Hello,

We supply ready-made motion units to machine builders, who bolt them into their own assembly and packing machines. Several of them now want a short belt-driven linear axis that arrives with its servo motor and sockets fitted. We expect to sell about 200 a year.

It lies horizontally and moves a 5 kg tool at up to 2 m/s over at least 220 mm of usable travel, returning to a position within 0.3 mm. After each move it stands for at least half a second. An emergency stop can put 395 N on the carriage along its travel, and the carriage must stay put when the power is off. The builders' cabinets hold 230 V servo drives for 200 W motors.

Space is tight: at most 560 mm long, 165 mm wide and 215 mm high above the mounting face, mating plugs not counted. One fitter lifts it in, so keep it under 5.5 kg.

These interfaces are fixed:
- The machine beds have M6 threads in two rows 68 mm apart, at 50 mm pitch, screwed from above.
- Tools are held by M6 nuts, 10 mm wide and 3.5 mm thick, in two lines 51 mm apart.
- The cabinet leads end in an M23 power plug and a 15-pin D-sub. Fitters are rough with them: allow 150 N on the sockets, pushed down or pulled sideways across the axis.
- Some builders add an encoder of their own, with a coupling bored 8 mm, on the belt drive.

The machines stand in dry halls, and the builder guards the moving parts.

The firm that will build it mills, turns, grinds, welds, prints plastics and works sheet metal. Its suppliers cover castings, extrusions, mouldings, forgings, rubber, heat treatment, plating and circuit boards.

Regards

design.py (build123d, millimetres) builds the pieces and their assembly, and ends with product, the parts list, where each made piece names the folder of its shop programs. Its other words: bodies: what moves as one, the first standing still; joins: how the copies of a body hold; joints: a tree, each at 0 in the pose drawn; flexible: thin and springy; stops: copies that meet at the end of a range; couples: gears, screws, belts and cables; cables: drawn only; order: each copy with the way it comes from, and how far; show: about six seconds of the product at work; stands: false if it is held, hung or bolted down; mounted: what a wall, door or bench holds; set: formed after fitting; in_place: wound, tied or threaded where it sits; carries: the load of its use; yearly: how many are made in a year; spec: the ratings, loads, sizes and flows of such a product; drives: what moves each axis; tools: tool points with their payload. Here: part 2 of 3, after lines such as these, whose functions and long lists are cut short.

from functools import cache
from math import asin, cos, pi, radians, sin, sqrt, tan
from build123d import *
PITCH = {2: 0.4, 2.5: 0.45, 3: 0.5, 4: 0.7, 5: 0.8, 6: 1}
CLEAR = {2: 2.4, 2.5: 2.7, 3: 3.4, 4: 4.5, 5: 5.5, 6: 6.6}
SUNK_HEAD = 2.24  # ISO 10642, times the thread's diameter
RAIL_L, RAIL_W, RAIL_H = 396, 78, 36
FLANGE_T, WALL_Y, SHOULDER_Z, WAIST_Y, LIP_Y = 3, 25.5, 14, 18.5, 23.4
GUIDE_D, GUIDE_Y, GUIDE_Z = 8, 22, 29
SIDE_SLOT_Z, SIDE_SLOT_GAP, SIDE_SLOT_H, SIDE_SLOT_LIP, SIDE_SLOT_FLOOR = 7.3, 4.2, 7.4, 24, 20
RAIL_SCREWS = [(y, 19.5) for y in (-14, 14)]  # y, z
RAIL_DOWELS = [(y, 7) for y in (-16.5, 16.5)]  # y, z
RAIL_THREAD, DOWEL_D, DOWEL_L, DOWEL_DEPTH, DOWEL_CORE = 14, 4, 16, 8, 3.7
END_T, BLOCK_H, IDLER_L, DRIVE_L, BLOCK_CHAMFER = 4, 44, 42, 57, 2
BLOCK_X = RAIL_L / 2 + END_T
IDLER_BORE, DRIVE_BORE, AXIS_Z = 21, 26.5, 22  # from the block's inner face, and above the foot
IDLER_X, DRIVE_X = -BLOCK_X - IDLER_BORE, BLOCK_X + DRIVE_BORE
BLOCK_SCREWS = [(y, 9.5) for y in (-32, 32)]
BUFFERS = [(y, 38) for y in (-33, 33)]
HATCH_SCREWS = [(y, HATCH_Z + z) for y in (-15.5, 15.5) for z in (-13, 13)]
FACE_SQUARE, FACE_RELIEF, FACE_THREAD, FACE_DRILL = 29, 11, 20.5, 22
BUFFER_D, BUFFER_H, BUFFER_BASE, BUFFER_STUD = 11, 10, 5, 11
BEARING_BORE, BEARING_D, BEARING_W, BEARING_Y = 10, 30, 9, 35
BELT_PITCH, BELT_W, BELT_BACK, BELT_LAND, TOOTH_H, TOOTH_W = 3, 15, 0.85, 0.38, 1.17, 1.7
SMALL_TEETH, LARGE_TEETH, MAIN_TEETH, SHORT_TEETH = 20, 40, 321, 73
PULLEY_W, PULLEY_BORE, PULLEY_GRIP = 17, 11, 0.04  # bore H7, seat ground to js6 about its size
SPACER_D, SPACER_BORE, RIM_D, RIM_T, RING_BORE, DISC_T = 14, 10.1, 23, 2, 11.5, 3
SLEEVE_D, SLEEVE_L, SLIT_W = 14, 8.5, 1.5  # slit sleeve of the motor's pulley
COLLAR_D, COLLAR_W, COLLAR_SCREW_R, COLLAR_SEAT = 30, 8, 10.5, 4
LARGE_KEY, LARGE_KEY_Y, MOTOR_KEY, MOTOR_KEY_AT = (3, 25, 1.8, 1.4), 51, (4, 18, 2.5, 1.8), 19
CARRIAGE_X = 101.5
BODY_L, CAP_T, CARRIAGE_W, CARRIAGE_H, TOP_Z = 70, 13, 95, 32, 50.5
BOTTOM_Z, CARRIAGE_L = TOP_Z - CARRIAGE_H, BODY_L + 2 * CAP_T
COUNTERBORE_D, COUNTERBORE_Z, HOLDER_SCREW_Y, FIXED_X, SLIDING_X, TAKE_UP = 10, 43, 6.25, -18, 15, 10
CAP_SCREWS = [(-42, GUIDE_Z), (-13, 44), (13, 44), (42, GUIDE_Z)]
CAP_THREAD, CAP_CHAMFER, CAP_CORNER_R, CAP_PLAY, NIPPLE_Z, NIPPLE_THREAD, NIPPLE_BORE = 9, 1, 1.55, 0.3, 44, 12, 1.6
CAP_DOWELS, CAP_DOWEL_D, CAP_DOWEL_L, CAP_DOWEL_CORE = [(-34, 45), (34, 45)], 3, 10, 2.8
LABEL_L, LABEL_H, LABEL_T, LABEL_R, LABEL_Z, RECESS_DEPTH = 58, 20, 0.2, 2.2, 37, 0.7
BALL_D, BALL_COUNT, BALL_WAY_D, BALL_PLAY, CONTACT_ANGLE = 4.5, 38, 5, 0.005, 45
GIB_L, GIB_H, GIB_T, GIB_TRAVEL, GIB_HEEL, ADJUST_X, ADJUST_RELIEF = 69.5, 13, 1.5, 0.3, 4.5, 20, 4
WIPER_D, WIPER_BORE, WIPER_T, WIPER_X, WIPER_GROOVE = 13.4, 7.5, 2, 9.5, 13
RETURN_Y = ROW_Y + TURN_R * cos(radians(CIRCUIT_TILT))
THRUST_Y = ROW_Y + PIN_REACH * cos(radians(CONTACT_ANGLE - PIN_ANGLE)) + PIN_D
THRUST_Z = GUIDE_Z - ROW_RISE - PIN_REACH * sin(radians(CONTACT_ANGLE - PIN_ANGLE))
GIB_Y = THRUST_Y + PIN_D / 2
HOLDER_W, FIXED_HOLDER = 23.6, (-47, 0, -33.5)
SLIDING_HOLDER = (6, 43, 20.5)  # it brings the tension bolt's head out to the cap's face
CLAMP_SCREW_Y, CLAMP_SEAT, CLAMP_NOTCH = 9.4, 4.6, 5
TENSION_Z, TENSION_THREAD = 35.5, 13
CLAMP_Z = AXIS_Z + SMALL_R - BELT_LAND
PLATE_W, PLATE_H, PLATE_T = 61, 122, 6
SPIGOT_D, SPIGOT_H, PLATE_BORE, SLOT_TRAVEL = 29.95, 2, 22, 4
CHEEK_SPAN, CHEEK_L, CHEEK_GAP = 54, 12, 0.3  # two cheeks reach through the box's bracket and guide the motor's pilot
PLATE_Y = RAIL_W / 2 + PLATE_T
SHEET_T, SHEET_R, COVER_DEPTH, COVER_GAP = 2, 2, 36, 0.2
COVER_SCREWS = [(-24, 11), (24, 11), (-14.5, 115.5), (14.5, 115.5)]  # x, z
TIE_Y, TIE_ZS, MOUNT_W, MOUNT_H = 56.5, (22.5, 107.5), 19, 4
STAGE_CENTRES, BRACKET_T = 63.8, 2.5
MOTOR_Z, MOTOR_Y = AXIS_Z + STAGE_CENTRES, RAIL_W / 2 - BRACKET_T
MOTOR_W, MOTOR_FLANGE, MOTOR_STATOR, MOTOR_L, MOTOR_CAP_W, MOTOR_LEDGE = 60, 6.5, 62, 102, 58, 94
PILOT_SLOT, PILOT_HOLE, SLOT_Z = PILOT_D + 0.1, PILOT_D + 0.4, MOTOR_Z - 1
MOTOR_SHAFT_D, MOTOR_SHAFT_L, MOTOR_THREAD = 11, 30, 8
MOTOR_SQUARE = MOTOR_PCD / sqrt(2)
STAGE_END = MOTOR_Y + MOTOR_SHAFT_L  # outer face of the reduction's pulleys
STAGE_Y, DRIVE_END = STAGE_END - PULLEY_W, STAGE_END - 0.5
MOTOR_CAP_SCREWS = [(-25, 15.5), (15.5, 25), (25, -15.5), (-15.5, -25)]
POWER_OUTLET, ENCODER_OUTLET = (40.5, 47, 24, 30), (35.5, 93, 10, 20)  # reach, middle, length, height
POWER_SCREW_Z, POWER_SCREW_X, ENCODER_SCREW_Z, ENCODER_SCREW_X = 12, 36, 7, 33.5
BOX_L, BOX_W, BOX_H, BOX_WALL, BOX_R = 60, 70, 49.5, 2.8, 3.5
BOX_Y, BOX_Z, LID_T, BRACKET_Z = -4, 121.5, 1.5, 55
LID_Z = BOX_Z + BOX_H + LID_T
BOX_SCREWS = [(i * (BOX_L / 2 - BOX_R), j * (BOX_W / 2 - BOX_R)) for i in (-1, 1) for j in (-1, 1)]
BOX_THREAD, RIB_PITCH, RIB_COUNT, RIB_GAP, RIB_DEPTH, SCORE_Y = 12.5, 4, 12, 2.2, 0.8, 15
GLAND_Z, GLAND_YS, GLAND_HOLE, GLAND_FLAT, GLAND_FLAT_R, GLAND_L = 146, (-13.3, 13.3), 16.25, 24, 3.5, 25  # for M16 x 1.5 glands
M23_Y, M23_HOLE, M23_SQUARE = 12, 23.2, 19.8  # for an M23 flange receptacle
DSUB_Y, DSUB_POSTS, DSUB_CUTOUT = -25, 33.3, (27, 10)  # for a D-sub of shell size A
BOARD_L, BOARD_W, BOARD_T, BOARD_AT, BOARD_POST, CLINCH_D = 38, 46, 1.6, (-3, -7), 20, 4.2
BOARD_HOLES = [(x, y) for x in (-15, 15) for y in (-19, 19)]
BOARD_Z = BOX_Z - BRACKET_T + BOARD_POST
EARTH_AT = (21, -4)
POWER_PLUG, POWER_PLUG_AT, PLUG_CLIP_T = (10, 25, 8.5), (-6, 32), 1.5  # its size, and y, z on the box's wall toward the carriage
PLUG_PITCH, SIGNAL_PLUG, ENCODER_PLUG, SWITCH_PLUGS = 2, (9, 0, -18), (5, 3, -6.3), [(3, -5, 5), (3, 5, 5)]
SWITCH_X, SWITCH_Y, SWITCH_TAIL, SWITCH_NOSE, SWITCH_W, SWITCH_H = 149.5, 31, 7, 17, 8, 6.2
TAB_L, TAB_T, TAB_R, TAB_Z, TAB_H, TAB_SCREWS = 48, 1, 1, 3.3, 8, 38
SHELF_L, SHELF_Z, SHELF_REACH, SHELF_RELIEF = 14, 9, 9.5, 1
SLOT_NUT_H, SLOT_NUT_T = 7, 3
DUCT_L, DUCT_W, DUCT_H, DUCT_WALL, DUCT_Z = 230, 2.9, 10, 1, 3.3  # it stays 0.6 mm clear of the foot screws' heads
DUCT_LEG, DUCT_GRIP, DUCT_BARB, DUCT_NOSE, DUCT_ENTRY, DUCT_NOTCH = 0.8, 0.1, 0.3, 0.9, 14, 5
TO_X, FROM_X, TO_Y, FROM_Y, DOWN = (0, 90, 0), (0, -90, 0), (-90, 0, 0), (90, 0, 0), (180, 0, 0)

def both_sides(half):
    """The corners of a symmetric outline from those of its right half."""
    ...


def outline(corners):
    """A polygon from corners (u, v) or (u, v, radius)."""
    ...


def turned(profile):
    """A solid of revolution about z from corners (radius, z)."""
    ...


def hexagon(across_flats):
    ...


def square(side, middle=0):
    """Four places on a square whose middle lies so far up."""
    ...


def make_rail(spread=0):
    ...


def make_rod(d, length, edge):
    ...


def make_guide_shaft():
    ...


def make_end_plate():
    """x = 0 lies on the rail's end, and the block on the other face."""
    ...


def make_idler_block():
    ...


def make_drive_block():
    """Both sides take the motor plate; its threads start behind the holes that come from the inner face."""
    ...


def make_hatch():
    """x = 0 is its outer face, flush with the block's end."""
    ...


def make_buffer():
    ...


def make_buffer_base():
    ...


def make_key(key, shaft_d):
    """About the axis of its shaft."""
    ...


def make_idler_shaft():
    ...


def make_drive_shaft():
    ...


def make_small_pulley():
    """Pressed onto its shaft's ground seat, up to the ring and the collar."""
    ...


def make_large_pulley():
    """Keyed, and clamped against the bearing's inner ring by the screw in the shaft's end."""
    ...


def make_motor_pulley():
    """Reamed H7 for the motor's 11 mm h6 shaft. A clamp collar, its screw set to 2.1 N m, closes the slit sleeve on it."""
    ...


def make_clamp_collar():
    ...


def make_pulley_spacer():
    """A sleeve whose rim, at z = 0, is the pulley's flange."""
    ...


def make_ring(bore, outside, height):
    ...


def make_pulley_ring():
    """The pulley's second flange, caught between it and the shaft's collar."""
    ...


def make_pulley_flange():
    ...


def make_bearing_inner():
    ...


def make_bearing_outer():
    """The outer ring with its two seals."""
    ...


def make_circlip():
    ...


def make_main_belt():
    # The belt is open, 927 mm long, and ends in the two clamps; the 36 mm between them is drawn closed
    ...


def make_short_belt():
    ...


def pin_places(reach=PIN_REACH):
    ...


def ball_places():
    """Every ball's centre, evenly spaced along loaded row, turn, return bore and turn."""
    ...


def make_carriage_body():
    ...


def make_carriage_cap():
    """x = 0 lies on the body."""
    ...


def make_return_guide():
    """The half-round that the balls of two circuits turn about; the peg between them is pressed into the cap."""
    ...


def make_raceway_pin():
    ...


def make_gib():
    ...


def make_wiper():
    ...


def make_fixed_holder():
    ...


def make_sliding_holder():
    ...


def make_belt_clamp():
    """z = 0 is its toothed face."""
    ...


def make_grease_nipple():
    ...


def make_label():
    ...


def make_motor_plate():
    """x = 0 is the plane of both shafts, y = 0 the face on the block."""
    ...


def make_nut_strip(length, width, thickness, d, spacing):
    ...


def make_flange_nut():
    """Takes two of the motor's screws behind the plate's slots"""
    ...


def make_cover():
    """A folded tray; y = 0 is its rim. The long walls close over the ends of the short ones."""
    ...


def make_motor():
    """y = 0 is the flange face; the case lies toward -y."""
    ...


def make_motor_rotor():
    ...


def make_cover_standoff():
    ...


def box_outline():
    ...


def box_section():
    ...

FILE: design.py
def make_connector_box():
    height = GLAND_Z - BOX_Z
    with BuildPart() as box:
        extrude(box_section(), BOX_H)
        with Locations((0, 0, 0), (0, 0, BOX_H)), Locations(*BOX_SCREWS):
            Hole(4 / 2, BOX_THREAD)
        with BuildSketch(Plane.XZ.offset(-BOX_W / 2)):
            with Locations((0, height)):
                RectangleRounded(GLAND_FLAT, GLAND_FLAT, GLAND_FLAT_R)  # seat of the third gland
        extrude(amount=RIB_DEPTH, mode=Mode.SUBTRACT)
        with Locations(*[Location((BOX_L / 2, y, height), TO_X) for y in GLAND_YS], Location((0, BOX_W / 2, height), TO_Y)):
            Hole(GLAND_HOLE / 2, BOX_WALL + 1)
    return box.part


def floor_holes():
    """Holes in the box's floor as x, y from the box's middle, and diameter."""
    return [*[(x, y, CLEAR[4]) for x, y in BOX_SCREWS], *[(BOARD_AT[0] + x, BOARD_AT[1] + y, CLINCH_D) for x, y in BOARD_HOLES], (*EARTH_AT, 4)]


def pilot_opening():
    """Round the motor's pilot, with room for the plate's cheeks over the motor's whole travel."""
    with BuildSketch() as opening:
        Circle(PILOT_HOLE / 2)
        RectangleRounded(CHEEK_SPAN + 2 * CHEEK_GAP, CHEEK_L + SLOT_TRAVEL + 2, 1)
    return opening.sketch


def make_box_bracket():
    """z = 0 is the box's floor, with the box's middle at the origin; the leg hangs behind the motor's flange."""
    back, foot, motor_z = RAIL_W / 2 - BOX_Y, BRACKET_Z - BOX_Z, MOTOR_Z - BOX_Z
    side = [(-BOX_W / 2, 0), (-BOX_W / 2, -BRACKET_T), (back - BRACKET_T, -BRACKET_T, BRACKET_T), (back - BRACKET_T, foot), (back, foot), (back, 0, 2 * BRACKET_T)]
    with BuildPart() as bracket:
        extrude(Plane.YZ * outline(side), BOX_L / 2, both=True)
        fillet(bracket.edges().filter_by(Axis.Z).group_by(Axis.Y)[0] + bracket.edges().filter_by(Axis.Y).group_by(Axis.Z)[0], BOX_R)
        for x, y, d in floor_holes():
            with Locations((x, y)):
                Hole(d / 2, BRACKET_T)
        with BuildSketch(Plane.XZ.offset(-back)):
            with Locations((0, motor_z)):
                add(pilot_opening())
            with Locations(*square(MOTOR_SQUARE, motor_z)):
                Circle(CLEAR[4] / 2)
        extrude(amount=BRACKET_T, mode=Mode.SUBTRACT)
    return bracket.part


def dsub_shape(length, width):
    lean = width * tan(radians(10))
    return outline(both_sides([(length / 2, -width / 2, 2), (length / 2 - lean, width / 2, 2)]))


def lid_blank():
    with BuildSketch() as blank:
        add(box_outline())
        with Locations(*BOX_SCREWS):
            Circle(CLEAR[4] / 2, mode=Mode.SUBTRACT)
        with Locations((0, M23_Y)):
            Circle(M23_HOLE / 2, mode=Mode.SUBTRACT)
        with Locations(*square(M23_SQUARE, M23_Y)):
            Circle(CLEAR[2.5] / 2, mode=Mode.SUBTRACT)
        with Locations((0, DSUB_Y)):
            add(dsub_shape(*DSUB_CUTOUT), mode=Mode.SUBTRACT)
            with GridLocations(DSUB_POSTS, 0, 2, 1):
                Circle(3.2 / 2, mode=Mode.SUBTRACT)
    return blank.sketch


def make_box_lid():
    with BuildPart() as lid:
        extrude(lid_blank(), LID_T)
    return lid.part


def make_signal_board():
    with BuildPart() as board:
        with BuildSketch():
            Rectangle(BOARD_L, BOARD_W)
            with Locations(*BOARD_HOLES):
                Circle(3.2 / 2, mode=Mode.SUBTRACT)
        extrude(amount=BOARD_T)
    return board.part


def make_power_socket():
    """M23 receptacle with six pins; z = 0 is the flange's face, under the lid."""
    barrel = [(0, -6), (9, -6), (9, 0), (11.25, 0), (11.25, 4.5), (10.5, 4.5), (10.5, 6.5), (11.25, 6.5), (11.25, 10.5), (11.5, 10.5), (11.5, 11.5), (10.9, 11.5),
              (10.9, 13), (11.5, 13.5), (11.5, 19.5), (11, 20), (10, 20), (10, 7), (0, 7)]
    with BuildPart() as socket:
        add(turned(barrel))
        with BuildSketch():
            RectangleRounded(26, 26, 3)
            with Locations(*square(M23_SQUARE)):
                Circle(2.5 / 2, mode=Mode.SUBTRACT)
        extrude(amount=-3)
        with BuildSketch(Plane.XY.offset(7)):
            Circle(1)
            with PolarLocations(5.5, 5):
                Circle(1)
        extrude(amount=10)
    return socket.part


def make_o_ring():
    with BuildPart() as ring:
        Torus(11.25, 0.75)
    return ring.part


def make_signal_socket():
    """15-pin D-sub; z = 0 is the flange's face, under the lid."""
    with BuildPart() as socket:
        with BuildSketch():
            RectangleRounded(39.2, 12.5, 1)
        extrude(amount=-1)
        with GridLocations(DSUB_POSTS, 0, 2, 1):
            Cylinder(2.7, 4, align=(Align.CENTER, Align.CENTER, Align.MAX))
            Hole(3 / 2)
        extrude(Plane.XY.offset(-6) * dsub_shape(26.2, 9.2), 12.5, dir=(0, 0, 1))
        extrude(Plane.XY.offset(1) * dsub_shape(25.2, 8.2), 6, dir=(0, 0, 1), mode=Mode.SUBTRACT)
        with BuildSketch(Plane.XY.offset(1)):
            for y, count in ((-1.42, 8), (1.42, 7)):
                with Locations((0, y)), GridLocations(2.74, 0, count, 1):
                    Circle(0.5)
        extrude(amount=5)
        with BuildSketch(*[Plane.XZ.offset(side * 9.2 / 2) for side in (-1, 1)]):
            with Locations((0, 4)), GridLocations(3.5, 0, 5, 1):
                Circle(0.8)  # earthing dimples
        extrude(amount=0.25, both=True, mode=Mode.SUBTRACT)
    return socket.part


def make_jack_post():
    with BuildPart() as post:
        extrude(hexagon(4.75), 5)
        Cylinder(3 / 2, 5, align=(Align.CENTER, Align.CENTER, Align.MAX))
        with Locations((0, 0, 5)):
            Hole(2.8 / 2, 4)
    return post.part


def make_gland():
    """z = 0 bears on the wall."""
    with BuildPart() as gland:
        add(turned([(0, -8), (8, -8), (8, 5), (9.4, 5), (9.4, 16), (10, 16), (10, GLAND_L, 5), (0, GLAND_L)]))
        extrude(hexagon(19), 3.5)
        with BuildSketch(Plane.XY.offset(5.5)):
            add(hexagon(19))
            Circle(10.6, mode=Mode.INTERSECT)
            with PolarLocations(9.5, 6, 30), GridLocations(0, 1.4, 1, 5):
                RegularPolygon(0.3, 4, mode=Mode.SUBTRACT)
        extrude(amount=10.5)
        with Locations((0, 0, GLAND_L)):
            CounterBoreHole(7 / 2, 9.5 / 2, 1)
    return gland.part


def make_side_plug(ways):
    """A JST PH side-entry header with its plug; the pin row lies along x, and the lead leaves toward +y."""
    width = (ways - 1) * PLUG_PITCH
    with BuildPart() as plug:
        with Locations((0, -1.4, 0)):
            Box(width + 3.9, 7.6, 4.8, align=(Align.CENTER, Align.MIN, Align.MIN))
        with Locations((0, 7.2, 2.5)):
            Box(width + 3, 2, 4)
    return plug.part


def make_top_plug(ways):
    width = (ways - 1) * PLUG_PITCH
    with BuildPart() as plug:
        Box(width + 3.9, 4.5, 6, align=(Align.CENTER, Align.CENTER, Align.MIN))
        Box(width + 3, 4, 8, align=(Align.CENTER, Align.CENTER, Align.MIN))
    return plug.part


def make_power_plug():
    """A mated six-way plug and receptacle with its latch; the leads leave along y."""
    with BuildPart() as plug:
        Box(*POWER_PLUG, align=(Align.CENTER, Align.CENTER, Align.MIN))
        with Locations((0, 0, POWER_PLUG[2])):
            Box(3.4, 10, 2, align=(Align.CENTER, Align.MAX, Align.MIN))
    return plug.part


def make_plug_clip():
    """z = 0 is the adhesive face."""
    width, length, height = POWER_PLUG
    with BuildPart() as clip:
        Box(width + 2 * PLUG_CLIP_T, length / 2, height + PLUG_CLIP_T, align=(Align.CENTER, Align.CENTER, Align.MIN))
        with Locations((0, 0, PLUG_CLIP_T)):
            Box(*POWER_PLUG, align=(Align.CENTER, Align.CENTER, Align.MIN), mode=Mode.SUBTRACT)
    return clip.part


def make_earth_lug():
    with BuildPart() as lug:
        with BuildSketch():
            Circle(4)
            Rectangle(3.6, 12, align=(Align.CENTER, Align.MIN))
            Circle(4.3 / 2, mode=Mode.SUBTRACT)
        extrude(amount=0.8)
        with Locations((0, 10.5, 1.8)):
            Box(3.6, 5, 3.6)
    return lug.part


# ---------------------------------------------------------------- switches and their leads

def make_switch_bracket():
    """y = 0 lies on the rail's side. The shelf is lanced from the middle and folded out."""
    bend = TAB_R + TAB_T
    shelf = [(0, TAB_Z), (TAB_T, TAB_Z), (TAB_T, SHELF_Z - TAB_T, TAB_R), (SHELF_REACH, SHELF_Z - TAB_T), (SHELF_REACH, SHELF_Z), (0, SHELF_Z, bend)]
    with BuildPart() as bracket:
        with BuildSketch(Plane.XZ):
            with Locations((0, TAB_Z + TAB_H / 2)):
                RectangleRounded(TAB_L, TAB_H, 1)
            with Locations((0, SHELF_Z - bend)):
                Rectangle(SHELF_L + 2 * SHELF_RELIEF, TAB_H, align=(Align.CENTER, Align.MIN), mode=Mode.SUBTRACT)
            with Locations((-TAB_SCREWS / 2, SIDE_SLOT_Z), (TAB_SCREWS / 2, SIDE_SLOT_Z)):
                Circle(CLEAR[3] / 2, mode=Mode.SUBTRACT)
        extrude(amount=-TAB_T)
        extrude(Plane.YZ * outline(shelf), SHELF_L / 2, both=True)
        with Locations((0, SWITCH_Y - WALL_Y, SHELF_Z)):
            Hole(CLEAR[3] / 2)
    return bracket.part


def make_slot_nut():
    return make_nut_strip(TAB_L, SLOT_NUT_H, SLOT_NUT_T, 3, TAB_SCREWS)


def make_limit_switch():
    """The origin is under its screw; the raised end senses upward."""
    with BuildPart() as switch:
        with Locations((-SWITCH_NOSE, 0, 0)):
            Box(SWITCH_NOSE + SWITCH_TAIL, SWITCH_W, SWITCH_H, align=(Align.MIN, Align.CENTER, Align.MIN))
            Box(SWITCH_W, SWITCH_W, 8.5, align=(Align.MIN, Align.CENTER, Align.MIN))
        chamfer(switch.edges().filter_by(Axis.Z).group_by(Axis.X)[0], 0.6)
        fillet(switch.edges().filter_by(Axis.Z).group_by(Axis.X)[-1], 2)
        Hole(3.2 / 2)
    return switch.part


def duct_section():
    """u = 0 lies on the rail's side. Two barbed legs snap into the side slot and press on its lips; the lead lies behind them."""
    inner, top, lip, half = DUCT_W - DUCT_WALL, DUCT_Z + DUCT_H, SIDE_SLOT_LIP - WALL_Y, SIDE_SLOT_GAP / 2 + DUCT_GRIP
    hood = [(0, DUCT_Z), (DUCT_W, DUCT_Z, 1.2), (DUCT_W, top, 1.2), (0, top), (0, top - DUCT_WALL), (inner, top - DUCT_WALL, 0.4),
            (inner, DUCT_Z + DUCT_WALL, 0.4), (0, DUCT_Z + DUCT_WALL)]
    leg = [(inner, half), (lip, half), (lip, half + DUCT_BARB), (lip - DUCT_NOSE, half - DUCT_BARB), (lip - DUCT_NOSE, half - DUCT_LEG), (inner, half - DUCT_LEG)]
    with BuildSketch() as section:
        add(outline(hood))
        for side in (-1, 1):
            add(outline([(u, SIDE_SLOT_Z + side * v) for u, v in leg[::side]]))
    return section.sketch


def make_cable_duct():
    with BuildPart() as duct:
        extrude(Plane.YZ * duct_section(), DUCT_L / 2, both=True)
        # The legs stop short of each end, where the lead turns into the slot
        with BuildSketch(Plane.XZ.offset(DUCT_WALL - DUCT_W)):
            with Locations((0, SIDE_SLOT_Z)), GridLocations(DUCT_L, 0, 2, 1):
                SlotCenterToCenter(2 * DUCT_ENTRY, DUCT_NOTCH)
        extrude(amount=2 * DUCT_W, mode=Mode.SUBTRACT)
    return duct.part


def make_tie_mount():
    """z = 0 is the adhesive face; the tie passes under the saddle along y."""
    with BuildPart() as mount:
        with BuildSketch():
            RectangleRounded(MOUNT_W, MOUNT_W, 1.5)
        extrude(amount=1.7)
        with BuildSketch(Plane.XY.offset(1.7)):
            Rectangle(15, 15)
        with BuildSketch(Plane.XY.offset(MOUNT_H)):
            Rectangle(8, 6)
        loft()
        with Locations((0, 0, 1.7)):
            Box(3, MOUNT_W, 1.3, align=(Align.CENTER, Align.CENTER, Align.MIN), mode=Mode.SUBTRACT)
            with GridLocations(0, 12, 1, 2):
                Box(3, 6, MOUNT_H, align=(Align.CENTER, Align.CENTER, Align.MIN), mode=Mode.SUBTRACT)
    return mount.part


def make_cable_tie():
    """Closed round the mount's saddle and two leads, on the mount's origin."""
    with BuildPart() as tie:
        with BuildSketch(Plane.YZ):
            with Locations((0, 5.1)):
                RectangleRounded(9, 6.2, 1.5)
                RectangleRounded(7, 4.2, 0.5, mode=Mode.SUBTRACT)
        extrude(amount=1.25, both=True)
        with Locations((0, -6.2, 6.2)):
            Box(4.5, 4, 4)
    return tie.part


# ---------------------------------------------------------------- standard fasteners

CAP_HEADS = {2: (3.8, 1.5), 2.5: (4.5, 2), 3: (5.5, 2.5), 4: (7, 3), 5: (8.5, 4)}  # ISO 4762: head, key
PAN_HEADS = {2: (4, 1.6), 2.5: (5, 2.1), 3: (5.6, 2.4)}  # ISO 7045: head, height
SUNK_KEYS, SET_KEYS = {3: 2, 4: 2.5, 5: 3}, {3: 1.5}


def shank(d, length):
    return [(0, -length), (0.38 * d, -length), (d / 2, 0.12 * d - length)]


@cache
def make_cap_screw(d, length, height=None):
    (head, key), height = CAP_HEADS[d], height or d
    with BuildPart() as screw:
        add(turned(shank(d, length) + [(d / 2, 0), (head / 2, 0), (head / 2, height - 0.1 * d), (0.45 * head, height), (0, height)]))
        extrude(Plane.XY.offset(height) * hexagon(key), -0.55 * height, mode=Mode.SUBTRACT)
    return screw.part


@cache
def make_sunk_screw(d, length):
    with BuildPart() as screw:
        add(turned(shank(d, length) + [(d / 2, (1 - SUNK_HEAD) * d / 2), (SUNK_HEAD * d / 2, 0), (0, 0)]))
        extrude(hexagon(SUNK_KEYS[d]), -0.45 * d, mode=Mode.SUBTRACT)
    return screw.part


@cache
def make_pan_screw(d, length):
    head, height = PAN_HEADS[d]
    with BuildPart() as screw:
        add(turned(shank(d, length) + [(d / 2, 0), (head / 2, 0), (head / 2, height, 0.55 * height), (0, height)]))
        with BuildSketch(Plane.XY.offset(height)):
            Rectangle(0.5 * head, 0.2 * d)
            Rectangle(0.2 * d, 0.5 * head)
        extrude(amount=-0.6 * height, mode=Mode.SUBTRACT)
    return screw.part


@cache
def make_set_screw(d, length):
    with BuildPart() as screw:
        add(turned(shank(d, length) + [(d / 2, 0), (0, 0)]))
        extrude(hexagon(SET_KEYS[d]), -0.39 * length, mode=Mode.SUBTRACT)
    return screw.part


@cache
def make_nut(d, flats, height):
    corner, edge = flats / sqrt(3) + 0.01, 0.06 * flats
    with BuildPart() as nut:
        extrude(hexagon(flats), height)
        add(turned([(d / 2, 0), (0.49 * flats, 0), (corner, edge), (corner, height - edge), (0.49 * flats, height), (d / 2, height)]), mode=Mode.INTERSECT)
    return nut.part


def make_pin(d, length):
    """A dowel or stud that stands on z = 0."""
    with BuildPart() as pin:
        with Locations((0, 0, length / 2)):
            add(make_rod(d, length, 0.1 * d))
    return pin.part


# ---------------------------------------------------------------- places in the product

ENDS = [Rot(0, 0, 180), Rot(0, 0, 0)]  # idler end, drive end
CARRIAGE = Pos(CARRIAGE_X, 0, 0)
CAPS = [CARRIAGE * end * Pos(BODY_L / 2, 0, 0) for end in ENDS]
HALF_TOOTH = Rot(0, 0, 180 / SMALL_TEETH)
IDLER = Location((IDLER_X, 0, AXIS_Z), TO_Y) * HALF_TOOTH
DRIVE = Location((DRIVE_X, 0, AXIS_Z), TO_Y)
ROTOR = Location((DRIVE_X, 0, MOTOR_Z), TO_Y) * HALF_TOOTH
SHAFT_ENDS = [shaft * flip for shaft in (IDLER, DRIVE) for flip in (Rot(*DOWN), Rot(0, 0, 0))]
CLIP_ANGLES = (-45, 170, -30, 0)
HATCHES = [end * Pos(BLOCK_X + length, 0, 0) for end, length in zip(ENDS, (IDLER_L, DRIVE_L))]
MOTOR = Location((DRIVE_X, MOTOR_Y, MOTOR_Z), (0, 180, 0))  # its outlets face away from the carriage
COLLAR = ROTOR * Pos(0, 0, STAGE_Y - COLLAR_W)
BOX = Pos(DRIVE_X, BOX_Y, BOX_Z)
LID = Pos(DRIVE_X, BOX_Y, LID_Z)
BOARD = Pos(DRIVE_X + BOARD_AT[0], BOX_Y + BOARD_AT[1], BOARD_Z + BOARD_T)
PLUG_CLIP = BOX * Location((BOX_WALL - BOX_L / 2, *POWER_PLUG_AT), TO_X)
GLANDS = [*[(Location((DRIVE_X + BOX_L / 2, BOX_Y + y, GLAND_Z), TO_X), BOX_WALL) for y in GLAND_YS],
          (Location((DRIVE_X, BOX_Y + BOX_W / 2 - RIB_DEPTH, GLAND_Z), TO_Y), BOX_WALL - RIB_DEPTH)]
TIES = [Location((DRIVE_X - PLATE_W / 2, TIE_Y, z), FROM_X) for z in TIE_ZS]
SWITCH_XS = (-SWITCH_X, SWITCH_X)
STROKE = RAIL_L - 2 * (BUFFER_BASE + BUFFER_H) - CARRIAGE_L

if __name__ == "__main__":
    guide_shaft, end_plate, buffer, buffer_base, dowel = make_guide_shaft(), make_end_plate(), make_buffer(), make_buffer_base(), make_pin(DOWEL_D, DOWEL_L)
    small_pulley, spacer, pulley_ring, pulley_flange, hatch = make_small_pulley(), make_pulley_spacer(), make_pulley_ring(), make_pulley_flange(), make_hatch()
    inner_ring, outer_ring, circlip = make_bearing_inner(), make_bearing_outer(), make_circlip()
    cap, return_guide, raceway_pin, wiper, ball = make_carriage_cap(), make_return_guide(), make_raceway_pin(), make_wiper(), Sphere(BALL_D / 2)
    belt_clamp, label, standoff, gland, jack_post = make_belt_clamp(), make_label(), make_cover_standoff(), make_gland(), make_jack_post()
    switch_bracket, slot_nut, switch, switch_plug = make_switch_bracket(), make_slot_nut(), make_limit_switch(), make_side_plug(3)
    tie_mount, cable_tie, board_post = make_tie_mount(), make_cable_tie(), make_ring(3, CLINCH_D, BOARD_POST)
    cap_dowel, nipple, flange_nut = make_pin(CAP_DOWEL_D, CAP_DOWEL_L), make_grease_nipple(), make_flange_nut()

    assembly = Compound(children=[
        Location() * make_rail(),  # Rail-1
        *[Location((0, y, GUIDE_Z), TO_X) * guide_shaft for y in (-GUIDE_Y, GUIDE_Y)],  # Guide shaft
        *[end * Location((RAIL_L / 2 - DOWEL_DEPTH, y, z), TO_X) * dowel for end in ENDS for y, z in RAIL_DOWELS],  # Dowel
        *[end * Pos(RAIL_L / 2, 0, 0) * end_plate for end in ENDS],  # End plate
        *[end * Location((BLOCK_X, y, z), TO_X) * make_sunk_screw(5, 16) for end in ENDS for y, z in RAIL_SCREWS],  # Rail screw
        ENDS[0] * Pos(BLOCK_X, 0, 0) * make_idler_block(),  # Idler block-1
        Pos(BLOCK_X, 0, 0) * make_drive_block(),  # Drive block-1
        *[Location((-RAIL_L / 2, y, z), TO_X) * make_sunk_screw(5, 10) for y, z in BLOCK_SCREWS],  # Idler screw
        *[Location((RAIL_L / 2, y, z), FROM_X) * make_sunk_screw(5, 12) for y, z in BLOCK_SCREWS],  # Block screw
        *[place * hatch for place in HATCHES],  # Hatch
        *[place * Location((0, y, z), TO_X) * make_sunk_screw(3, 6) for place in HATCHES for y, z in HATCH_SCREWS],  # Hatch screw
        *[end * Location((RAIL_L / 2, y, z), FROM_X) * buffer_base for end in ENDS for y, z in BUFFERS],  # Buffer base
        *[end * Location((RAIL_L / 2 - BUFFER_BASE, y, z), FROM_X) * buffer for end in ENDS for y, z in BUFFERS],  # Buffer

        IDLER * make_idler_shaft(),  # Idler shaft-1
        DRIVE * make_drive_shaft(),  # Drive shaft-1
        *[shaft * Pos(0, 0, -PULLEY_W / 2) * small_pulley for shaft in (IDLER, DRIVE)],  # Small pulley
        *[shaft * Pos(0, 0, PULLEY_W / 2) * pulley_ring for shaft in (IDLER, DRIVE)],  # Pulley ring
        *[shaft * Location((0, 0, -PULLEY_W / 2), DOWN) * spacer for shaft in (IDLER, DRIVE)],  # Pulley spacer
        *[end * Pos(0, 0, BEARING_Y - BEARING_W) * inner_ring for end in SHAFT_ENDS],  # Bearing inner ring
        *[end * Pos(0, 0, BEARING_Y - BEARING_W) * outer_ring for end in SHAFT_ENDS],  # Bearing outer ring
        *[end * Location((0, 0, BEARING_Y), (0, 0, angle)) * circlip for end, angle in zip(SHAFT_ENDS, CLIP_ANGLES)],  # Circlip
        DRIVE * Location((0, 0, -BELT_W / 2), (0, 0, 180)) * make_main_belt(),  # Main belt-1

        CARRIAGE * make_carriage_body(),  # Carriage body-1
        *[CARRIAGE * Location((0, y, z), TO_X) * raceway_pin for y, z in [*pin_places(), (THRUST_Y, THRUST_Z)]],  # Raceway pin
        CARRIAGE * Location((0, GIB_Y, GUIDE_Z), TO_Y) * make_gib(),  # Gib-1
        *[CARRIAGE * Pos(place) * ball for place in ball_places()],  # Ball
        *[place * Location((-CAP_DOWEL_L / 2, y, z), TO_X) * cap_dowel for place in CAPS for y, z in CAP_DOWELS],  # Cap dowel
        *[place * cap for place in CAPS],  # Carriage cap
        *[place * Pos(0, y, GUIDE_Z) * return_guide for place in CAPS for y in (-RETURN_Y, RETURN_Y)],  # Return guide

        *[place * Location((WIPER_X, side * GUIDE_Y, GUIDE_Z), (0, 90, side * 90)) * wiper for place in CAPS for side in (-1, 1)],  # Wiper
        *[place * Location((CAP_T, y, z), TO_X) * make_sunk_screw(3, 20) for place in CAPS for y, z in CAP_SCREWS],  # Cap screw
        *[place * Location((CAP_T, 0, NIPPLE_Z), TO_X) * nipple for place in CAPS],  # Grease nipple
        *[CARRIAGE * Location((x, GIB_Y + GIB_T + 10, GUIDE_Z), TO_Y) * make_set_screw(3, 10) for x in (-ADJUST_X, ADJUST_X)],  # Play screw
        *[CARRIAGE * Location((0, side * (CARRIAGE_W / 2 - RECESS_DEPTH), LABEL_Z), way) * label for side, way in ((-1, FROM_Y), (1, TO_Y))],  # Label
        CARRIAGE * Pos(0, 0, CLAMP_Z) * make_fixed_holder(),  # Fixed holder-1
        CARRIAGE * Pos(0, 0, CLAMP_Z) * make_sliding_holder(),  # Sliding holder-1
        *[CARRIAGE * Pos(holder[2], 0, CLAMP_Z) * belt_clamp for holder in (FIXED_HOLDER, SLIDING_HOLDER)],  # Belt clamp
        *[CARRIAGE * Pos(holder[2], y, CLAMP_Z + CLAMP_SEAT) * make_cap_screw(2.5, 10)
          for holder in (FIXED_HOLDER, SLIDING_HOLDER) for y in (-CLAMP_SCREW_Y, CLAMP_SCREW_Y)],  # Clamp screw
        CARRIAGE * Location((SLIDING_HOLDER[1], 0, TENSION_Z), TO_X) * make_cap_screw(3, 50),  # Tension bolt-1
        *[CARRIAGE * Pos(x, y, COUNTERBORE_Z) * make_cap_screw(5, 10) for x in (FIXED_X, SLIDING_X) for y in (-HOLDER_SCREW_Y, HOLDER_SCREW_Y)],  # Holder screw

        Pos(DRIVE_X, RAIL_W / 2, 0) * make_motor_plate(),  # Motor plate-1
        *[Location((DRIVE_X + x, PLATE_Y, z), TO_Y) * make_sunk_screw(4, 25) for x, z in square(FACE_SQUARE, AXIS_Z)],  # Plate screw
        MOTOR * make_motor(),  # Servo motor-1
        ROTOR * Pos(0, 0, MOTOR_Y) * make_motor_rotor(),  # Servo rotor-1
        *[MOTOR * Location((x, -MOTOR_LEDGE, z), FROM_Y) * make_pan_screw(2.5, 6) for x, z in MOTOR_CAP_SCREWS],  # Rear cap screw
        *[MOTOR * Location((-seat, -outlet[1], side * rise), FROM_X) * make_pan_screw(2, 5) for side in (-1, 1)
          for outlet, seat, rise in ((POWER_OUTLET, POWER_SCREW_X, POWER_SCREW_Z), (ENCODER_OUTLET, ENCODER_SCREW_X, ENCODER_SCREW_Z))],  # Outlet screw
        *[MOTOR * Location((x, -MOTOR_FLANGE, z), FROM_Y) * make_cap_screw(4, 20) for x, z in square(MOTOR_SQUARE)],  # Flange screw
        *[Location((DRIVE_X + side * MOTOR_SQUARE / 2, PLATE_Y, MOTOR_Z), (-90, 0, 90)) * flange_nut for side in (-1, 1)],  # Flange nut
        ROTOR * Location((0, 0, STAGE_END), DOWN) * make_motor_pulley(),  # Motor pulley-1
        COLLAR * make_clamp_collar(),  # Clamp collar-1
        COLLAR * Location((COLLAR_SCREW_R, COLLAR_SEAT, COLLAR_W / 2), TO_Y) * make_cap_screw(3, 10),  # Collar screw-1
        DRIVE * Pos(0, 0, LARGE_KEY_Y) * make_key(LARGE_KEY, BEARING_BORE),  # Large pulley key-1
        DRIVE * Location((0, 0, STAGE_END), DOWN) * make_large_pulley(),  # Large pulley-1
        *[shaft * Pos(0, 0, STAGE_END) * pulley_flange for shaft in (ROTOR, DRIVE)],  # Pulley flange
        *[shaft * Pos(0, 0, STAGE_END + DISC_T) * make_cap_screw(4, 10) for shaft in (ROTOR, DRIVE)],  # Pulley screw
        DRIVE * Location((0, 0, STAGE_Y + (PULLEY_W - BELT_W) / 2), (0, 0, -90)) * make_short_belt(),  # Short belt-1
        *[Location((DRIVE_X + x, PLATE_Y, z), (-90, 0, 30)) * standoff for x, z in COVER_SCREWS],  # Cover standoff
        Pos(DRIVE_X, PLATE_Y, 0) * make_cover(),  # Cover-1
        *[Location((DRIVE_X + x, PLATE_Y + COVER_DEPTH, z), TO_Y) * make_sunk_screw(3, 8) for x, z in COVER_SCREWS],  # Cover screw

        BOX * make_box_bracket(),  # Box bracket-1
        *[BOARD * Pos(x, y, -BOARD_T - BOARD_POST) * board_post for x, y in BOARD_HOLES],  # Board standoff
        BOX * Pos(*EARTH_AT, -BRACKET_T) * make_pin(4, 10),  # Earth stud-1
        BOX * Pos(*EARTH_AT, 0) * make_earth_lug(),  # Earth lug-1
        BOX * Pos(*EARTH_AT, 0.8) * make_nut(4, 7, 5),  # Earth nut-1
        BOARD * Pos(0, 0, -BOARD_T) * make_signal_board(),  # Signal board-1
        *[BOARD * Pos(x, y, 0) * make_pan_screw(3, 6) for x, y in BOARD_HOLES],  # Board screw
        BOARD * Pos(*SIGNAL_PLUG[1:], 0) * make_top_plug(SIGNAL_PLUG[0]),  # Signal plug-1
        BOARD * Location((*ENCODER_PLUG[1:], 0), (0, 0, -90)) * make_side_plug(ENCODER_PLUG[0]),  # Encoder plug-1
        *[BOARD * Pos(x, y, 0) * switch_plug for _, x, y in SWITCH_PLUGS],  # Switch plug
        BOX * make_connector_box(),  # Connector box-1
        *[BOX * Location((x, y, z), way) * make_cap_screw(4, 12, 2.8) for z, way in ((-BRACKET_T, DOWN), (BOX_H + LID_T, (0, 0, 0))) for x, y in BOX_SCREWS],  # Box screw
        PLUG_CLIP * make_plug_clip(),  # Plug clip-1
        PLUG_CLIP * Pos(0, 0, PLUG_CLIP_T) * make_power_plug(),  # Power plug-1
        *[place * Rot(0, 0, 30) * gland for place, _ in GLANDS],  # Gland
        *[place * Location((0, 0, -wall), DOWN) * make_nut(16, 19, 3) for place, wall in GLANDS],  # Gland nut
        LID * Pos(0, 0, -LID_T) * make_box_lid(),  # Box lid-1
        LID * Pos(0, M23_Y, -LID_T) * make_power_socket(),  # Power socket-1
        LID * Pos(0, M23_Y, 5.5 - LID_T) * make_o_ring(),  # Socket O-ring-1
        *[LID * Pos(x, y, 0) * make_pan_screw(2.5, 4) for x, y in square(M23_SQUARE, M23_Y)],  # Socket screw
        LID * Pos(0, DSUB_Y, -LID_T) * make_signal_socket(),  # Signal socket-1
        *[LID * Pos(side * DSUB_POSTS / 2, DSUB_Y, 0) * jack_post for side in (-1, 1)],  # Jack post

        *[Location((x, SIDE_SLOT_LIP, SIDE_SLOT_Z), FROM_Y) * slot_nut for x in SWITCH_XS],  # Slot nut
        *[Pos(x, WALL_Y, 0) * switch_bracket for x in SWITCH_XS],  # Switch bracket
        *[Location((x + side * TAB_SCREWS / 2, WALL_Y + TAB_T, SIDE_SLOT_Z), TO_Y) * make_pan_screw(3, 6) for x in SWITCH_XS for side in (-1, 1)],  # Bracket screw
        *[Location((x, SWITCH_Y, SHELF_Z), (0, 0, turn)) * switch for x, turn in zip(SWITCH_XS, (0, 180))],  # Limit switch
        *[Pos(x, SWITCH_Y, SHELF_Z + SWITCH_H) * make_pan_screw(3, 10) for x in SWITCH_XS],  # Switch screw
        *[Location((x, SWITCH_Y, SHELF_Z - TAB_T), DOWN) * make_nut(3, 5.5, 2.4) for x in SWITCH_XS],  # Switch nut
        Pos(0, WALL_Y, 0) * make_cable_duct(),  # Cable duct-1
        *[place * tie_mount for place in TIES],  # Tie mount
        *[place * cable_tie for place in TIES],  # Cable tie
    ])


# ---------------------------------------------------------------- product

PX, NX, PY, NY, PZ, NZ = [1, 0, 0], [-1, 0, 0], [0, 1, 0], [0, -1, 0], [0, 0, 1], [0, 0, -1]
SERVO = "AC servo motor 230 V 200 W, 3000 rpm rated, 5000 at most, 60 mm flange with 4.5 mm holes, 11 x 30 shaft tapped M4, with encoder and holding brake"
BUFFER = "parabolic buffer 11 x 10 on a hexagon base with M6 stud"


def made(folder, material, finish):
    return {"folder": folder, "material": material, "finish": finish}


def bought(name, material, finish, grams, *threads, **more):
    return {"bought": name, "material": material, "finish": finish, "grams": grams, **({"threads": list(threads)} if threads else {}), **more}


def thread(male, d, start, end, pitch=None):
    return {"male": male, "d": d, "pitch": pitch or PITCH[d], "from": list(start), "to": list(end)}


def copies(piece, *numbers):
    return [f"{piece}-{n}" for n in numbers]


def put(names, way, travel):
    return {"put": [names] if isinstance(names, str) else names, "from": way, "travel": travel}


def balls(end):
    """The balls in the cap at that end (-1, 1), or in the body (0)."""
    return [f"Ball-{n}" for n, (x, _, _) in enumerate(ball_places(), 1) if (x > BODY_L / 2) - (x < -BODY_L / 2) == end]


def ball_steps(end, way, travel):
    """One ball for each row at a step, the deepest first."""
    rows = {}
    for name in balls(end):
        number = int(name.split("-")[1]) - 1
        x, y, _ = ball_places()[number]
        rows.setdefault((number // BALL_COUNT, end == 0 and abs(y) > RETURN_Y), []).append((x * way[0], name))
    return [put([name for _, name in step], way, travel) for step in zip(*map(sorted, rows.values()))]


def cap_steps(n, end):
    """A cap is loaded with wipers, greased balls and guides, set on its dowels and screwed to the body."""
    inward, outward = [-end, 0, 0], [end, 0, 0]
    return [{"group": f"cap {n}", "steps": [{"put": [f"Carriage cap-{n}"]}, put(f"Wiper-{2 * n - 1}", [0, end, 0], 10), put(f"Wiper-{2 * n}", [0, -end, 0], 10),
                                           *ball_steps(end, inward, 15), put(copies("Return guide", 2 * n - 1, 2 * n), inward, 10)]},
            put(f"@cap {n}", outward, 20), put(copies("Cap screw", *range(4 * n - 3, 4 * n + 1)), outward, 25)]


def block_steps(n, end, name, screw):
    """A pulley set is built on its shaft and trapped in its block, and the block screwed to the rail's end."""
    near, far, outward, inward = 2 * n - 1, 2 * n, [end, 0, 0], [-end, 0, 0]
    pulley_set = [{"put": [f"{name} shaft-1"]}, *[put(f"{piece}-{n}", NY, 80) for piece in ("Pulley ring", "Small pulley", "Pulley spacer")],
                  *[put([f"Bearing inner ring-{k}", f"Bearing outer ring-{k}"], way, 60) for k, way in ((near, NY), (far, PY))]]
    return [put(copies("Dowel", near, far), outward, 20), put(f"End plate-{n}", outward, 20), put(copies("Rail screw", near, far), outward, 25),
            {"group": f"{name} set", "steps": pulley_set},
            {"group": f"{name} end", "steps": [{"put": [f"{name} block-1"]}, put(f"Circlip-{far}", PY, 10), put(f"@{name} set", NY, 125), put(f"Circlip-{near}", NY, 30)]},
            put(f"@{name} end", outward, 20), put(copies(screw, 1, 2), inward, 15),
            *[put([f"Buffer base-{k}", f"Buffer-{k}"], inward, 15) for k in (near, far)]]


def at(place, x=0, y=0, z=0):
    return list((place * Pos(x, y, z)).position)


def cable(d, finish, *points):
    """A lead on the frame through (place, direction) pairs."""
    return {"d": d, "finish": finish, "through": [["frame", list(place), list(Vector(*way).normalized())] for place, way in points]}


def box_lead(d, finish, *points):
    """A lead through (x, y, z, direction), from the middle of the box's floor."""
    return cable(d, finish, *[(at(BOX, *place), way) for *place, way in points])


def plug_end(side):
    return BOX_WALL + PLUG_CLIP_T + POWER_PLUG[2] / 2 - BOX_L / 2, POWER_PLUG_AT[0] + side * POWER_PLUG[1] / 2, POWER_PLUG_AT[1]


def slot_run():
    """The idler switch's lead: over one bracket, under the duct into the side slot, and out over the other bracket."""
    half = [((94, 21.6, SIDE_SLOT_Z), PX), ((DUCT_L / 2, 25.8, SIDE_SLOT_Z + 0.6), (1, 0.27, 0.22)), ((125.5, 27.4, 12.5), (1, 0, 0.22))]
    return [((-x, y, z), (i, -j, -k)) for (x, y, z), (i, j, k) in reversed(half)] + half


def switch_lead(n, *start):
    """Outside the foot screws' heads, up the cover and through the third gland to the board."""
    side, (_, plug_x, plug_y) = 2 * n - 3, SWITCH_PLUGS[n - 1]
    x, y, gland_x, gland_y = DRIVE_X - PLATE_W / 2 - MOUNT_H - 1.6, TIE_Y + 1.55 * side, DRIVE_X + 1.55 * side, at(GLANDS[2][0])[1]
    return cable(3, "grey plastic", *start,
                 ((172, 43.5 + 1.6 * side, 5.5), (1, 0.25, 0.1)), ((x, y, TIE_ZS[0] - 1), PZ), ((x, y, TIE_ZS[0] + 4), PZ), ((x + 1, y - 2, 65), PZ), ((x, y, TIE_ZS[1]), PZ),
                 ((x + 5, y + 1, 125), (0.75, 0.2, 0.6)), ((DRIVE_X - 9, 63 + 1.55 * side, 139), (0.75, 0, 0.65)),
                 ((gland_x, gland_y + GLAND_L, GLAND_Z), NY), ((gland_x, gland_y - 8, GLAND_Z), NY), (at(BOARD, plug_x, plug_y + 8.2, 2.5), NY))


product = {
    "name": "Belt-driven linear axis with servo drive",
    "yearly": 200,
    "pieces": {
        "Rail": {**made("rail", "aluminium 6063-T6", "aluminium"), "set": True},
        "Guide shaft": made("guide_shaft", "hardened shaft steel", "chrome"),
        "End plate": made("end_plate", "aluminium 6061-T6", "aluminium"),
        "Idler block": made("idler_block", "aluminium 6061-T6", "aluminium"),
        "Drive block": made("drive_block", "aluminium 6061-T6", "aluminium"),
        "Hatch": made("hatch", "aluminium 5052-H32", "aluminium"),
        "Idler shaft": made("idler_shaft", "steel C45", "blackened steel"),
        "Drive shaft": made("drive_shaft", "steel C45", "blackened steel"),
        "Small pulley": made("small_pulley", "aluminium 6061-T6", "aluminium"),
        "Large pulley": made("large_pulley", "aluminium 6061-T6", "aluminium"),
        "Motor pulley": made("motor_pulley", "aluminium 6061-T6", "aluminium"),
        "Pulley spacer": made("pulley_spacer", "aluminium 6061-T6", "aluminium"),
        "Pulley ring": made("pulley_ring", "aluminium 5052-H32", "aluminium"),
        "Pulley flange": made("pulley_flange", "mild steel S235", "zinc steel"),
        "Carriage body": made("carriage_body", "aluminium 6063-T6", "aluminium"),
        "Carriage cap": made("carriage_cap", "acetal (POM)", "black plastic"),
        "Return guide": made("return_guide", "PA12", "white plastic"),
        "Raceway pin": made("raceway_pin", "bearing steel 100Cr6", "steel"),
        "Gib": made("gib", "spring steel", "steel"),
        "Wiper": made("wiper", "felt", "grey felt"),
        "Fixed holder": made("fixed_holder", "mild steel S235", "blackened steel"),
        "Sliding holder": made("sliding_holder", "mild steel S235", "blackened steel"),
        "Belt clamp": made("belt_clamp", "aluminium 6061-T6", "aluminium"),
        "Motor plate": made("motor_plate", "aluminium 6061-T6", "black anodised aluminium"),
        "Flange nut": made("flange_nut", "mild steel S235", "zinc steel"),
        "Cover": made("cover", "aluminium 5052-H32", "aluminium"),
        "Box bracket": made("box_bracket", "mild steel S235", "zinc steel"),
        "Connector box": made("connector_box", "aluminium 6063-T6", "aluminium"),
        "Box lid": made("box_lid", "stainless steel 304", "stainless steel"),
        "Signal board": made("signal_board", "FR4", "green plastic"),
        "Switch bracket": made("switch_bracket", "stainless steel 304", "stainless steel"),
        "Slot nut": made("slot_nut", "mild steel S235", "zinc steel"),
        "Cable duct": {**made("cable_duct", "PP", "black plastic"), "flexible": True},

        "Servo motor": bought(SERVO, "aluminium", "black paint", 1100,
                              *[thread(False, 2.5, (x, -MOTOR_LEDGE, z), (x, 8 - MOTOR_LEDGE, z)) for x, z in MOTOR_CAP_SCREWS],
                              *[thread(False, 2, (-seat, -outlet[1], side * rise), (7 - seat, -outlet[1], side * rise)) for side in (-1, 1)
                                for outlet, seat, rise in ((POWER_OUTLET, POWER_SCREW_X, POWER_SCREW_Z), (ENCODER_OUTLET, ENCODER_SCREW_X, ENCODER_SCREW_Z))]),
        "Servo rotor": bought(SERVO, "steel", "steel", 200, thread(False, 4, (0, 0, MOTOR_SHAFT_L), (0, 0, MOTOR_SHAFT_L - MOTOR_THREAD))),
        "Main belt": bought("toothed belt HTD 3M, 15 mm wide, polyurethane with steel cords, 500 N allowed, cut from the roll", "TPU", "black rubber", 37),
        "Short belt": bought("toothed belt HTD 219-3M-15, high-power grade", "rubber CR", "black rubber", 9),
        "Bearing inner ring": {"bought": "BEARING 6200"},
        "Bearing outer ring": {"bought": "BEARING 6200", "finish": "blackened steel"},
        "Circlip": bought("circlip DIN 472 30x1.2", "spring steel", "blackened steel", 2, flexible=True),
        "Large pulley key": bought("parallel key DIN 6885 A 3x3x25", "steel C45", "steel", 1.7),
        "Clamp collar": bought("slit clamp collar 14 H8 x 30 x 8", "steel", "blackened steel", 31,
                               thread(False, 3, (COLLAR_SCREW_R, -SLIT_W / 2, COLLAR_W / 2), (COLLAR_SCREW_R, -9, COLLAR_W / 2))),
        "Collar screw": {"bought": "ISO4762 M3x10 12.9", "finish": "blackened steel"},
        "Ball": {"bought": "BALL 4.5"},
        "Buffer": bought(BUFFER, "rubber NR", "black rubber", 0.7),
        "Buffer base": bought(BUFFER, "steel", "zinc steel", 5.5, thread(True, 6, (0, 0, 0), (0, 0, -BUFFER_STUD))),
        "Grease nipple": bought("grease nipple M6 with 12 mm of thread, cone head to DIN 71412", "steel", "zinc steel", 4, thread(True, 6, (0, 0, 0), (0, 0, -NIPPLE_THREAD))),
        "Label": bought("self-adhesive foil label 58 x 20", "PET", "#d4d6da plastic", 0.3),
        "Cover standoff": bought("hexagon standoff M3x34, male and female", "steel", "zinc steel", 6, thread(True, 3, (0, 0, 0), (0, 0, -5.5)),
                                 thread(False, 3, (0, 0, COVER_DEPTH - SHEET_T), (0, 0, COVER_DEPTH - SHEET_T - 8))),
        # The glands' seals close on their leads, the third by an insert with two holes; all are drawn with a plain bore
        "Gland": bought("cable gland M16x1.5", "PA6", "#d0d4da plastic", 6, thread(True, 16, (0, 0, 0), (0, 0, -8), 1.5)),
        "Gland nut": bought("gland lock nut M16x1.5", "brass", "nickel", 3, thread(False, 16, (0, 0, 0), (0, 0, 3), 1.5)),
        "Power socket": bought("M23 flange receptacle, 5 pins and earth, 630 V 28 A", "brass", "nickel", 42,
                               *[thread(False, 2.5, (x, y, 0), (x, y, -3)) for x, y in square(M23_SQUARE)]),
        "Socket O-ring": {"bought": "ORING 21x1.5"},
        "Signal socket": bought("D-sub connector, 15 pins, 5 A, with M3 clinch nuts", "steel", "nickel", 9,
                                *[thread(False, 3, (side * DSUB_POSTS / 2, 0, 0), (side * DSUB_POSTS / 2, 0, -4)) for side in (-1, 1)]),
        "Jack post": bought("D-sub jack post M3", "brass", "nickel", 1, thread(True, 3, (0, 0, 0), (0, 0, -5))),
        "Signal plug": bought("JST PH connector B9B-PH-K with PHR-9 plug, 2 A", "PA6", "white plastic", 1),
        "Encoder plug": bought("JST PH connector S5B-PH-K with PHR-5 plug, 2 A", "PA6", "white plastic", 0.6),
        "Switch plug": bought("JST PH connector S3B-PH-K with PHR-3 plug, 2 A", "PA6", "white plastic", 0.4),
        "Power plug": bought("Molex Micro-Fit 3.0 wire-to-wire connector, 6 ways, keyed and shrouded, 600 V 7 A", "PA6", "black plastic", 3),
        "Plug clip": bought("self-adhesive clip for 10 mm", "PA6", "white plastic", 0.6, flexible=True),
        "Earth lug": bought("crimp ring terminal M4", "copper", "zinc steel", 1),
        "Limit switch": bought("inductive proximity switch 8 x 8 x 24, factor 1, 2 mm range, 24 V, PNP, normally closed", "PBT-GF30", "black plastic", 4),
        "Tie mount": bought("self-adhesive cable tie mount 19 x 19", "PA6", "white plastic", 1),
        "Cable tie": bought("cable tie 2.5 mm", "PA6", "black plastic", 0.2, flexible=True),
        "Box screw": bought("low-head socket screw DIN 7984 M4x12", "steel", "zinc steel", 1.8, thread(True, 4, (0, 0, 0), (0, 0, -12))),
        **{piece: {"bought": name, "finish": "zinc steel"} for piece, name in {
            "Dowel": "ISO2338 4x16", "Rail screw": "ISO10642 M5x16", "Block screw": "ISO10642 M5x12", "Idler screw": "ISO10642 M5x10", "Hatch screw": "ISO10642 M3x6",
            "Cap screw": "ISO10642 M3x20", "Cap dowel": "ISO2338 3x10", "Play screw": "ISO4026 M3x10", "Clamp screw": "ISO4762 M2.5x10",
            "Tension bolt": "ISO4762 M3x50", "Holder screw": "ISO4762 M5x10", "Plate screw": "ISO10642 M4x25", "Flange screw": "ISO4762 M4x20",
            "Rear cap screw": "ISO7045 M2.5x6", "Outlet screw": "ISO7045 M2x5", "Pulley screw": "ISO4762 M4x10",
            "Cover screw": "ISO10642 M3x8", "Board standoff": "STANDOFF M3x20", "Board screw": "ISO7045 M3x6", "Earth stud": "STUD M4x10",
            "Earth nut": "ISO10511 M4", "Socket screw": "ISO7045 M2.5x4", "Bracket screw": "ISO7045 M3x6", "Switch screw": "ISO7045 M3x10",
            "Switch nut": "ISO4032 M3"}.items()},
    },
    # Both belts run and the balls circulate; the belts are listed with the frame and the balls with the carriage
    "bodies": {
        "frame": ["Rail-1"],
        "carriage": ["Carriage body-1", "Gib-1", "Fixed holder-1", "Sliding holder-1", "Tension bolt-1", *balls(-1), *balls(0), *balls(1),
                     *[f"{piece}-{n}" for piece, count in (("Raceway pin", 9), ("Carriage cap", 2), ("Return guide", 4), ("Wiper", 4), ("Cap screw", 8), ("Play screw", 2),
                                                          ("Cap dowel", 4), ("Grease nipple", 2), ("Label", 2), ("Belt clamp", 2), ("Clamp screw", 4), ("Holder screw", 4))
                       for n in range(1, count + 1)]],
        "idler": ["Idler shaft-1", "Small pulley-1", "Pulley ring-1", "Pulley spacer-1", *copies("Bearing inner ring", 1, 2)],
        "drive shaft": ["Drive shaft-1", "Small pulley-2", "Pulley ring-2", "Pulley spacer-2", *copies("Bearing inner ring", 3, 4),
                        "Large pulley-1", "Large pulley key-1", "Pulley flange-2", "Pulley screw-2"],
        "rotor": ["Servo rotor-1", "Motor pulley-1", "Clamp collar-1", "Collar screw-1", "Pulley flange-1", "Pulley screw-1"],
    },
    # Pulley, play, clamp, holder and switch screws are set with threadlocker, which is not listed
    "joins": [
        *[[shaft, "Rail-1", "crimp"] for shaft in copies("Guide shaft", 1, 2)],  # laid in from the side; the lips are rolled onto them
        *[[dowel, "Rail-1", "press"] for dowel in copies("Dowel", 1, 2, 3, 4)],
        *[[dowel, "Carriage body-1", "press"] for dowel in copies("Cap dowel", 1, 2, 3, 4)],
        *[[f"Return guide-{n}", f"Carriage cap-{(n + 1) // 2}", "press"] for n in (1, 2, 3, 4)],
        ["Small pulley-1", "Idler shaft-1", "press"], ["Small pulley-2", "Drive shaft-1", "press"],
        ["Clamp collar-1", "Motor pulley-1", "clamp"], ["Motor pulley-1", "Servo rotor-1", "clamp"],
        ["Plug clip-1", "Connector box-1", "glue"], ["Plug clip-1", "Power plug-1", "clamp"],
        *[[f"Bearing inner ring-{n}", "Idler shaft-1" if n < 3 else "Drive shaft-1", "press"] for n in (1, 2, 3, 4)],
        *[[f"Circlip-{n}", "Idler block-1" if n < 3 else "Drive block-1", "snap"] for n in (1, 2, 3, 4)],
        *[[label, "Carriage body-1", "glue"] for label in copies("Label", 1, 2)],
        *[[post, "Box bracket-1", "press"] for post in [*copies("Board standoff", 1, 2, 3, 4), "Earth stud-1"]],
        *[[plug, "Signal board-1", "solder"] for plug in ["Signal plug-1", "Encoder plug-1", *copies("Switch plug", 1, 2)]],
        *[[f"Tie mount-{n}", "Cover-1", "glue"] for n in (1, 2)],
        *[[f"Cable tie-{n}", f"Tie mount-{n}", "tie"] for n in (1, 2)],
        *[[f"Wiper-{n}", f"Carriage cap-{(n + 1) // 2}", "press"] for n in (1, 2, 3, 4)],  # felt, squeezed in a groove
        ["Cable duct-1", "Rail-1", "snap"],
    ],
    # The range is the 270 mm between the buffers; each switch senses the carriage's body across 1 mm, 7.5 mm before its buffers.
    # The controller brings every move to rest within 250 mm, short of both switches, and seeks its reference on them at 0.25 m/s.
    # Beyond the software limits it allows 0.9 m/s at most, from which the drive stops 5 kg in the 7.5 mm.
    "joints": [
        {"name": "travel", "type": "slide", "on": "frame", "moves": "carriage", "at": [CARRIAGE_X, 0, GUIDE_Z], "axis": PX,
         "range": [-STROKE / 2 - CARRIAGE_X, STROKE / 2 - CARRIAGE_X]},
        {"name": "drive pulley", "type": "hinge", "on": "frame", "moves": "drive shaft", "at": [DRIVE_X, 0, AXIS_Z], "axis": PY},
        {"name": "idler pulley", "type": "hinge", "on": "frame", "moves": "idler", "at": [IDLER_X, 0, AXIS_Z], "axis": PY},
        {"name": "motor", "type": "hinge", "on": "frame", "moves": "rotor", "at": [DRIVE_X, MOTOR_Y, MOTOR_Z], "axis": PY},
    ],
    "stops": [{"joint": "travel", "at": -STROKE / 2 - CARRIAGE_X, "between": ["Carriage cap-1", "Buffer-1"]},
              {"joint": "travel", "at": STROKE / 2 - CARRIAGE_X, "between": ["Carriage cap-2", "Buffer-3"]}],
    # The motor drives the carriage; the couples are listed from the controlled axis backward
    "couples": [
        {"follows": "drive pulley", "drive": "travel", "ratio": 360 / (SMALL_TEETH * BELT_PITCH), "between": ["Belt clamp-2", "Small pulley-2"], "belt": "Main belt-1"},
        {"follows": "idler pulley", "drive": "drive pulley", "ratio": 1, "between": ["Small pulley-1", "Small pulley-2"], "belt": "Main belt-1"},
        {"follows": "motor", "drive": "drive pulley", "ratio": LARGE_TEETH / SMALL_TEETH, "between": ["Motor pulley-1", "Large pulley-1"], "belt": "Short belt-1"},
    ],
    # 0.64 N m rated and 1.9 N m peak, through 2:1, on a pitch radius of 9.55 mm, before losses.
    # The rated force holds to 1.5 m/s (3,000 rpm); at 2 m/s (4,000 rpm) the 200 W give 100 N.
    # The main belt is set to 125 N, so that working ramps, which take 120 N at most, leave its slack side taut; the peak is kept for emergency stops,
    # which bring the belt to 488 N of the 500 N allowed.
    "drives": [{"joint": "travel", "by": ["Servo motor-1", "Servo rotor-1"], "rated": 133, "peak": 395, "speed": 2000, "brake": True}],
    "tools": [{"on": "Carriage body-1", "at": [CARRIAGE_X, 0, TOP_Z], "payload_kg": 5}],
    #   Motor     3 x 230 V from the drive, 1.6 A rated, 4.9 A peak   M23 socket, sleeved cores, power plug, power lead
    #   Brake     24 V, 0.3 A from the drive's brake output           M23 socket, a pair in the power lead
    #   Earth     M23 socket to the motor by the power lead, and to the box's stud by a wire of its own
    #   Encoder   5 V, 0.15 A, serial pair and shield                 D-sub, signal lead, board, encoder lead
    #   Switches  24 V, 15 mA each, to the drive's limit inputs       D-sub, signal lead, board, two three-core leads
    # The lid's three leads lie in loops, so that it lifts 70 mm to reach the plugs. The box has no gaskets: it is for dry rooms.
    "cables": [
        cable(6.5, "black rubber", (at(MOTOR, -35.5, POWER_OUTLET[2] / 2 - POWER_OUTLET[1]), PY), ((272, 23, 90), (0.6, 0.72, 0.36)), ((290, 34, 115), (0.3, -0.15, 0.94)),
              ((296, 19, 137), (-0.05, -0.75, 0.66)), (at(GLANDS[1][0], z=GLAND_L), NX), (at(GLANDS[1][0], z=-8), NX)),
        box_lead(4, "black rubber", (BOX_L / 2 - 8, GLAND_YS[1], GLAND_Z - BOX_Z, NX), (-8, 19.5, 31, (-1, 0, 0.1)), (*plug_end(1), NY)),
        box_lead(4, "black rubber", (*plug_end(-1), NY), (-9.5, -29.9, 31, PX), (11, -29.9, 37.5, (1, 0, 0.25)), (23.5, -17, 39.5, PY),
                 (23.5, -2, 33, (-0.15, 1, -0.35)), (12, 10, 31, (-1, 0.35, 0)), (0, M23_Y, BOX_H - 5.5, PZ)),
        cable(5.5, "black rubber", (at(MOTOR, -ENCODER_OUTLET[0], -ENCODER_OUTLET[1]), (1, 0.5, 0.1)), ((274, -38, 96), (0, 0.9, 0.45)), ((268, 8, 119), (-0.05, 0.87, 0.48)),
              ((280, 30, 141), (0.8, 0, 0.6)), ((299, 3, 154), (0.15, -1, -0.1)), (at(GLANDS[0][0], z=GLAND_L), NX), (at(GLANDS[0][0], z=-8), NX),
              (at(BOARD, ENCODER_PLUG[1] + 8.2, ENCODER_PLUG[2], 3), NX)),
        switch_lead(1, ((SWITCH_TAIL - SWITCH_X, SWITCH_Y, 12), PX), *slot_run(), ((135, 34, 9.3), (0.5, 0.75, -0.5)), ((148, 41, 4.6), PX)),
        switch_lead(2, ((SWITCH_X - SWITCH_TAIL, SWITCH_Y, 12), NX), ((133.5, 39, 13), (0, 1, -0.25)), ((143, 44.5, 6), (1, 0, -0.35))),
        box_lead(3, "grey plastic", (BOARD_AT[0], DSUB_Y, BOARD_Z + BOARD_T + 8 - BOX_Z, PZ), (-8, -17.5, 36.5, (-0.6, 0.8, 0)), (-12, -6, 36.5, PY), (0, 5, 36, PX),
                 (12, -6, 35, NY), (8, -17.5, 34.5, (-0.6, -0.8, 0)), (3, DSUB_Y, BOX_H - 5.5, PZ)),
        box_lead(2.4, "green plastic", (EARTH_AT[0], EARTH_AT[1] + 13, 1.8, PY), (5, 27, 2, NX), (-9, 27, 3, (-1, 0, 0.2)), (-20, 25, 20, PZ), (-6, 29.5, 44, (1, 0, 0.2)),
                 (10, 29.5, 44.5, (1, -0.1, -0.15)), (17.5, 25.5, 37, (0, -0.5, -0.85)), (9, 21.5, 31.5, (-1, -0.1, 0.1)), (-1, M23_Y + 7, BOX_H - 5.5, PZ)),
    ],
    "order": [
        {"put": ["Rail-1"]},
